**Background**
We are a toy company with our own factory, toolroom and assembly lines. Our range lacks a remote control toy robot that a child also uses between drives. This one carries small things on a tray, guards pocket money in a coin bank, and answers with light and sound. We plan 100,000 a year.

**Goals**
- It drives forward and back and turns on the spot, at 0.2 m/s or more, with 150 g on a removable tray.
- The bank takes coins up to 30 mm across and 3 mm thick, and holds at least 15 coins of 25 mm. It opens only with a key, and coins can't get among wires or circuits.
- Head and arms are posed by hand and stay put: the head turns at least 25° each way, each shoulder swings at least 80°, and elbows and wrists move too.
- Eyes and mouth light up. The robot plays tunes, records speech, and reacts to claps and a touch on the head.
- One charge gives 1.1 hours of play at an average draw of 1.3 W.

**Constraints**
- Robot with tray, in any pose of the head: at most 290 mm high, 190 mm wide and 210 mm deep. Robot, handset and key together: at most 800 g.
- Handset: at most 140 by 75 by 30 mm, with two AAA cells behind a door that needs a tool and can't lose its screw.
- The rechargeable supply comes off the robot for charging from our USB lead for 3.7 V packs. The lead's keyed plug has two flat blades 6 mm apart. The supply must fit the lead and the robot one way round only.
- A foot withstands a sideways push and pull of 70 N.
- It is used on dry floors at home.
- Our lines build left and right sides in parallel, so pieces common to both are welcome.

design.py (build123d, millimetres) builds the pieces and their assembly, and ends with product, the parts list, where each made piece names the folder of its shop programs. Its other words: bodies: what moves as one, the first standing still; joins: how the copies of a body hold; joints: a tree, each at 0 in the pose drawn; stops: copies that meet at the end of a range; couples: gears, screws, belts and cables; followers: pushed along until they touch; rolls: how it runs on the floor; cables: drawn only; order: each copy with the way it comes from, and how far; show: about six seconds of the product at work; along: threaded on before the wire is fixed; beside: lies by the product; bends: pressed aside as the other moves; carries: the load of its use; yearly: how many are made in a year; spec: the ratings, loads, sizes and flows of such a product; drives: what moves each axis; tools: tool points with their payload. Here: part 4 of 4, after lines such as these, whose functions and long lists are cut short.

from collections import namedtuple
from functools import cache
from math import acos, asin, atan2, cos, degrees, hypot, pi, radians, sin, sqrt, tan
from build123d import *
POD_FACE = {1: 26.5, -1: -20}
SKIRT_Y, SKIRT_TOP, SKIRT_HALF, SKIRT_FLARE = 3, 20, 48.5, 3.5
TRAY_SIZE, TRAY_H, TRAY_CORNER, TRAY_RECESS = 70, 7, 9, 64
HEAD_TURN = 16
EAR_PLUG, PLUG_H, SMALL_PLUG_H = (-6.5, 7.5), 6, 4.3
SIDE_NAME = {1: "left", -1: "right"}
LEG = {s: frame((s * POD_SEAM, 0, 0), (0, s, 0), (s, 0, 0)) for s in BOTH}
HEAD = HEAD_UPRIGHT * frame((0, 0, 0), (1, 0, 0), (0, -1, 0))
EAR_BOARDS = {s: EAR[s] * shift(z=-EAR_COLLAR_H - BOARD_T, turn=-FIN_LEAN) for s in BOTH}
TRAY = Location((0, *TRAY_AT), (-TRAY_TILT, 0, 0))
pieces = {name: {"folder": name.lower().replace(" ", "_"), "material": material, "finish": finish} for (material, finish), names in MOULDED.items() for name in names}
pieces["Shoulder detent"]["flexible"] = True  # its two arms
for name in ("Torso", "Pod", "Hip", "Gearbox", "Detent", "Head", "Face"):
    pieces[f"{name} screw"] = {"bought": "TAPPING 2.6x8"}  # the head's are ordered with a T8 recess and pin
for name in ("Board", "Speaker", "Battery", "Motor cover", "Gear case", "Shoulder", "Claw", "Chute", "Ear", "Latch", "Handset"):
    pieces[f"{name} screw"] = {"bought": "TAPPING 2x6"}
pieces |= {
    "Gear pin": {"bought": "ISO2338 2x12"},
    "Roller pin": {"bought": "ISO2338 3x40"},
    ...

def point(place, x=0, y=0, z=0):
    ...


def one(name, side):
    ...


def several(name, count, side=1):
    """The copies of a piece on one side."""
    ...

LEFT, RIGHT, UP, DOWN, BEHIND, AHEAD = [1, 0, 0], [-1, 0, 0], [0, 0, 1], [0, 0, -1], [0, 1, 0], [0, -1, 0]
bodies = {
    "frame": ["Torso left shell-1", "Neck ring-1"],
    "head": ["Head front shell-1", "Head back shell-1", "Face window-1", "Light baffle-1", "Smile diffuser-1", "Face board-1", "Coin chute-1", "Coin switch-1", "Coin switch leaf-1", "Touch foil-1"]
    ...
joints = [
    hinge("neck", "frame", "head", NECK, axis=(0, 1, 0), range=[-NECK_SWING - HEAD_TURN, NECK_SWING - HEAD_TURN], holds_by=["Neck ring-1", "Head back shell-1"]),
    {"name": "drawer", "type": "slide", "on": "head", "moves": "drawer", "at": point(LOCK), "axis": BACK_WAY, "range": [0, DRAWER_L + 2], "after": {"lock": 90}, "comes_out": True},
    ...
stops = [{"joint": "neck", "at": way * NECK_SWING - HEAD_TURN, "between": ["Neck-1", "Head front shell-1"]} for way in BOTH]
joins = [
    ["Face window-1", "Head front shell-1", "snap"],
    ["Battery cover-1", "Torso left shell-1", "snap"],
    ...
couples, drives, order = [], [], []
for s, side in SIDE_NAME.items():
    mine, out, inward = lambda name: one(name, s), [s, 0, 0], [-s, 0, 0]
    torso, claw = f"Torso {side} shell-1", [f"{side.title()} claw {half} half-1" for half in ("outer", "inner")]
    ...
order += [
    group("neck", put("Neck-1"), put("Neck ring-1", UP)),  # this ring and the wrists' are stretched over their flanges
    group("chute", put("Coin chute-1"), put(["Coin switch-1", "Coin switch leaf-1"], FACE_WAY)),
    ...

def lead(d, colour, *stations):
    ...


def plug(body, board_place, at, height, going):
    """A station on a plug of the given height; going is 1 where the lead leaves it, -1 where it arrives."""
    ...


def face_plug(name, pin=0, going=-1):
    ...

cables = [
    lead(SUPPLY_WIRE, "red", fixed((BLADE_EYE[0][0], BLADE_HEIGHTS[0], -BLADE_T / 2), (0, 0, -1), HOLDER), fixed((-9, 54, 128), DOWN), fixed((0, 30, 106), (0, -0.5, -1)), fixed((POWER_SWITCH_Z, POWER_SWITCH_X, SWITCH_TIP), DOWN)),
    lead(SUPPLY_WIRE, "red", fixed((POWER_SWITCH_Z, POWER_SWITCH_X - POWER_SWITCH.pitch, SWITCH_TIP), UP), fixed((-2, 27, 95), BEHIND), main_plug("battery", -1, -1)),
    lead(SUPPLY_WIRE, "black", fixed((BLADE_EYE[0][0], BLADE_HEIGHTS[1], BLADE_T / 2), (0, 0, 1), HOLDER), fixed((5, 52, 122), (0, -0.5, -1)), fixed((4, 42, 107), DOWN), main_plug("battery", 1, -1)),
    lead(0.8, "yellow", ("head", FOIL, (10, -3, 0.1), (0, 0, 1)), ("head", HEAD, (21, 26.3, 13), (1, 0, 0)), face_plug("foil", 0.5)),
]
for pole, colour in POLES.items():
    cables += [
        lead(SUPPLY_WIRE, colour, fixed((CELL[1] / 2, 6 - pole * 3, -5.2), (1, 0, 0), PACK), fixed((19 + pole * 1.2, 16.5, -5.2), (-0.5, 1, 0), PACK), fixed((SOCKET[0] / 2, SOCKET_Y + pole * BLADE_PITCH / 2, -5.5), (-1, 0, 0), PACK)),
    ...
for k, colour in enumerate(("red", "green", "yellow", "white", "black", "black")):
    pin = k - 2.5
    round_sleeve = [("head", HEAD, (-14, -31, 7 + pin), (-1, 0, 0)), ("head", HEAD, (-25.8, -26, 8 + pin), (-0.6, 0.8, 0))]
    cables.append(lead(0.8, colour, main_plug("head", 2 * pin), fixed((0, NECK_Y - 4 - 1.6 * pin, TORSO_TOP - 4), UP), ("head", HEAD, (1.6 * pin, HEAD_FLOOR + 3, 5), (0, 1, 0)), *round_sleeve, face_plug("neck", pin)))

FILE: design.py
for s, side in SIDE_NAME.items():
    for pin, colour in ((-1, "red"), (0, "black"), (1, "green")):
        bend = ((1.2 * pin - 27, 0, 13), (0, 0.6, -1)) if s < 0 else ((27 + 1.2 * pin, 5, 12), (0, 1, -0.6))
        cables.append(lead(0.8, colour, face_plug(f"{side} ear", pin, 1), ("head", HEAD, *bend), plug("head", EAR_BOARDS[s], (EAR_PLUG[0] + pin, EAR_PLUG[1]), -SMALL_PLUG_H, -1)))

product = {
    "name": "Remote control toy robot with tray and coin bank",
    "yearly": 100000,
    "pieces": pieces,
    "bodies": bodies,
    "joins": joins,
    "joints": joints,
    "stops": stops,
    "couples": couples,
    "followers": [{"joint": "flap", "between": ["Chest flap-1", "Tray-1"], "toward": 1}],
    "bends": [[one("Shoulder detent", s), f"Torso {side} shell-1"] for s, side in SIDE_NAME.items()],
    "drives": drives,
    "tools": [{"on": "Tray-1", "at": point(TRAY, 0, -TRAY_SIZE / 2, TRAY_H - 1), "payload_kg": 0.15}],
    "rolls": {"along": AHEAD, "wheels": [[f"{side} {name}", one(copy, s) if name == "roller" else several(copy, 2, s)[0]] for s, side in SIDE_NAME.items() for name, copy in (("wheel", "Tyre"), ("roller", "Support roller"))]},
    "beside": ["Handset back shell-1", "Drawer key-1"],
    "carries": [{"on": ["Tray-1"], "newtons": 1.5}],
    "cables": cables,
    "order": order,
    "show": [
        {"light": True, "seconds": 0.5},
        {"move": {"roll": 200}, "seconds": 1.5},
        {"move": {"neck": -HEAD_TURN, "left shoulder": 60, "right shoulder": 60}, "seconds": 1},
        {"move": {"left elbow": 45, "right elbow": 45, "left wrist": 90, "right wrist": -90}, "seconds": 0.8},
        {"move": {"left elbow": 0, "right elbow": 0, "left wrist": 0, "right wrist": 0}, "seconds": 0.6},
        {"move": {"left shoulder": 0, "right shoulder": 0}, "seconds": 0.6},
        {"move": {"neck": -35, "lock": 90}, "seconds": 0.6},
        {"move": {"drawer": 55}, "seconds": 0.8},
    ],
    "spec": {"grams": 626, "volts": 3.7, "watts": 1.3, "run_hours": 1.1,
             "loads": [{"on": "Pod outer shell-1", "newtons": 70, "way": RIGHT, "at": point(LEG[1], 0, SKIRT_TOP - 8, POD_FACE[1] - 1.5)}]},
}
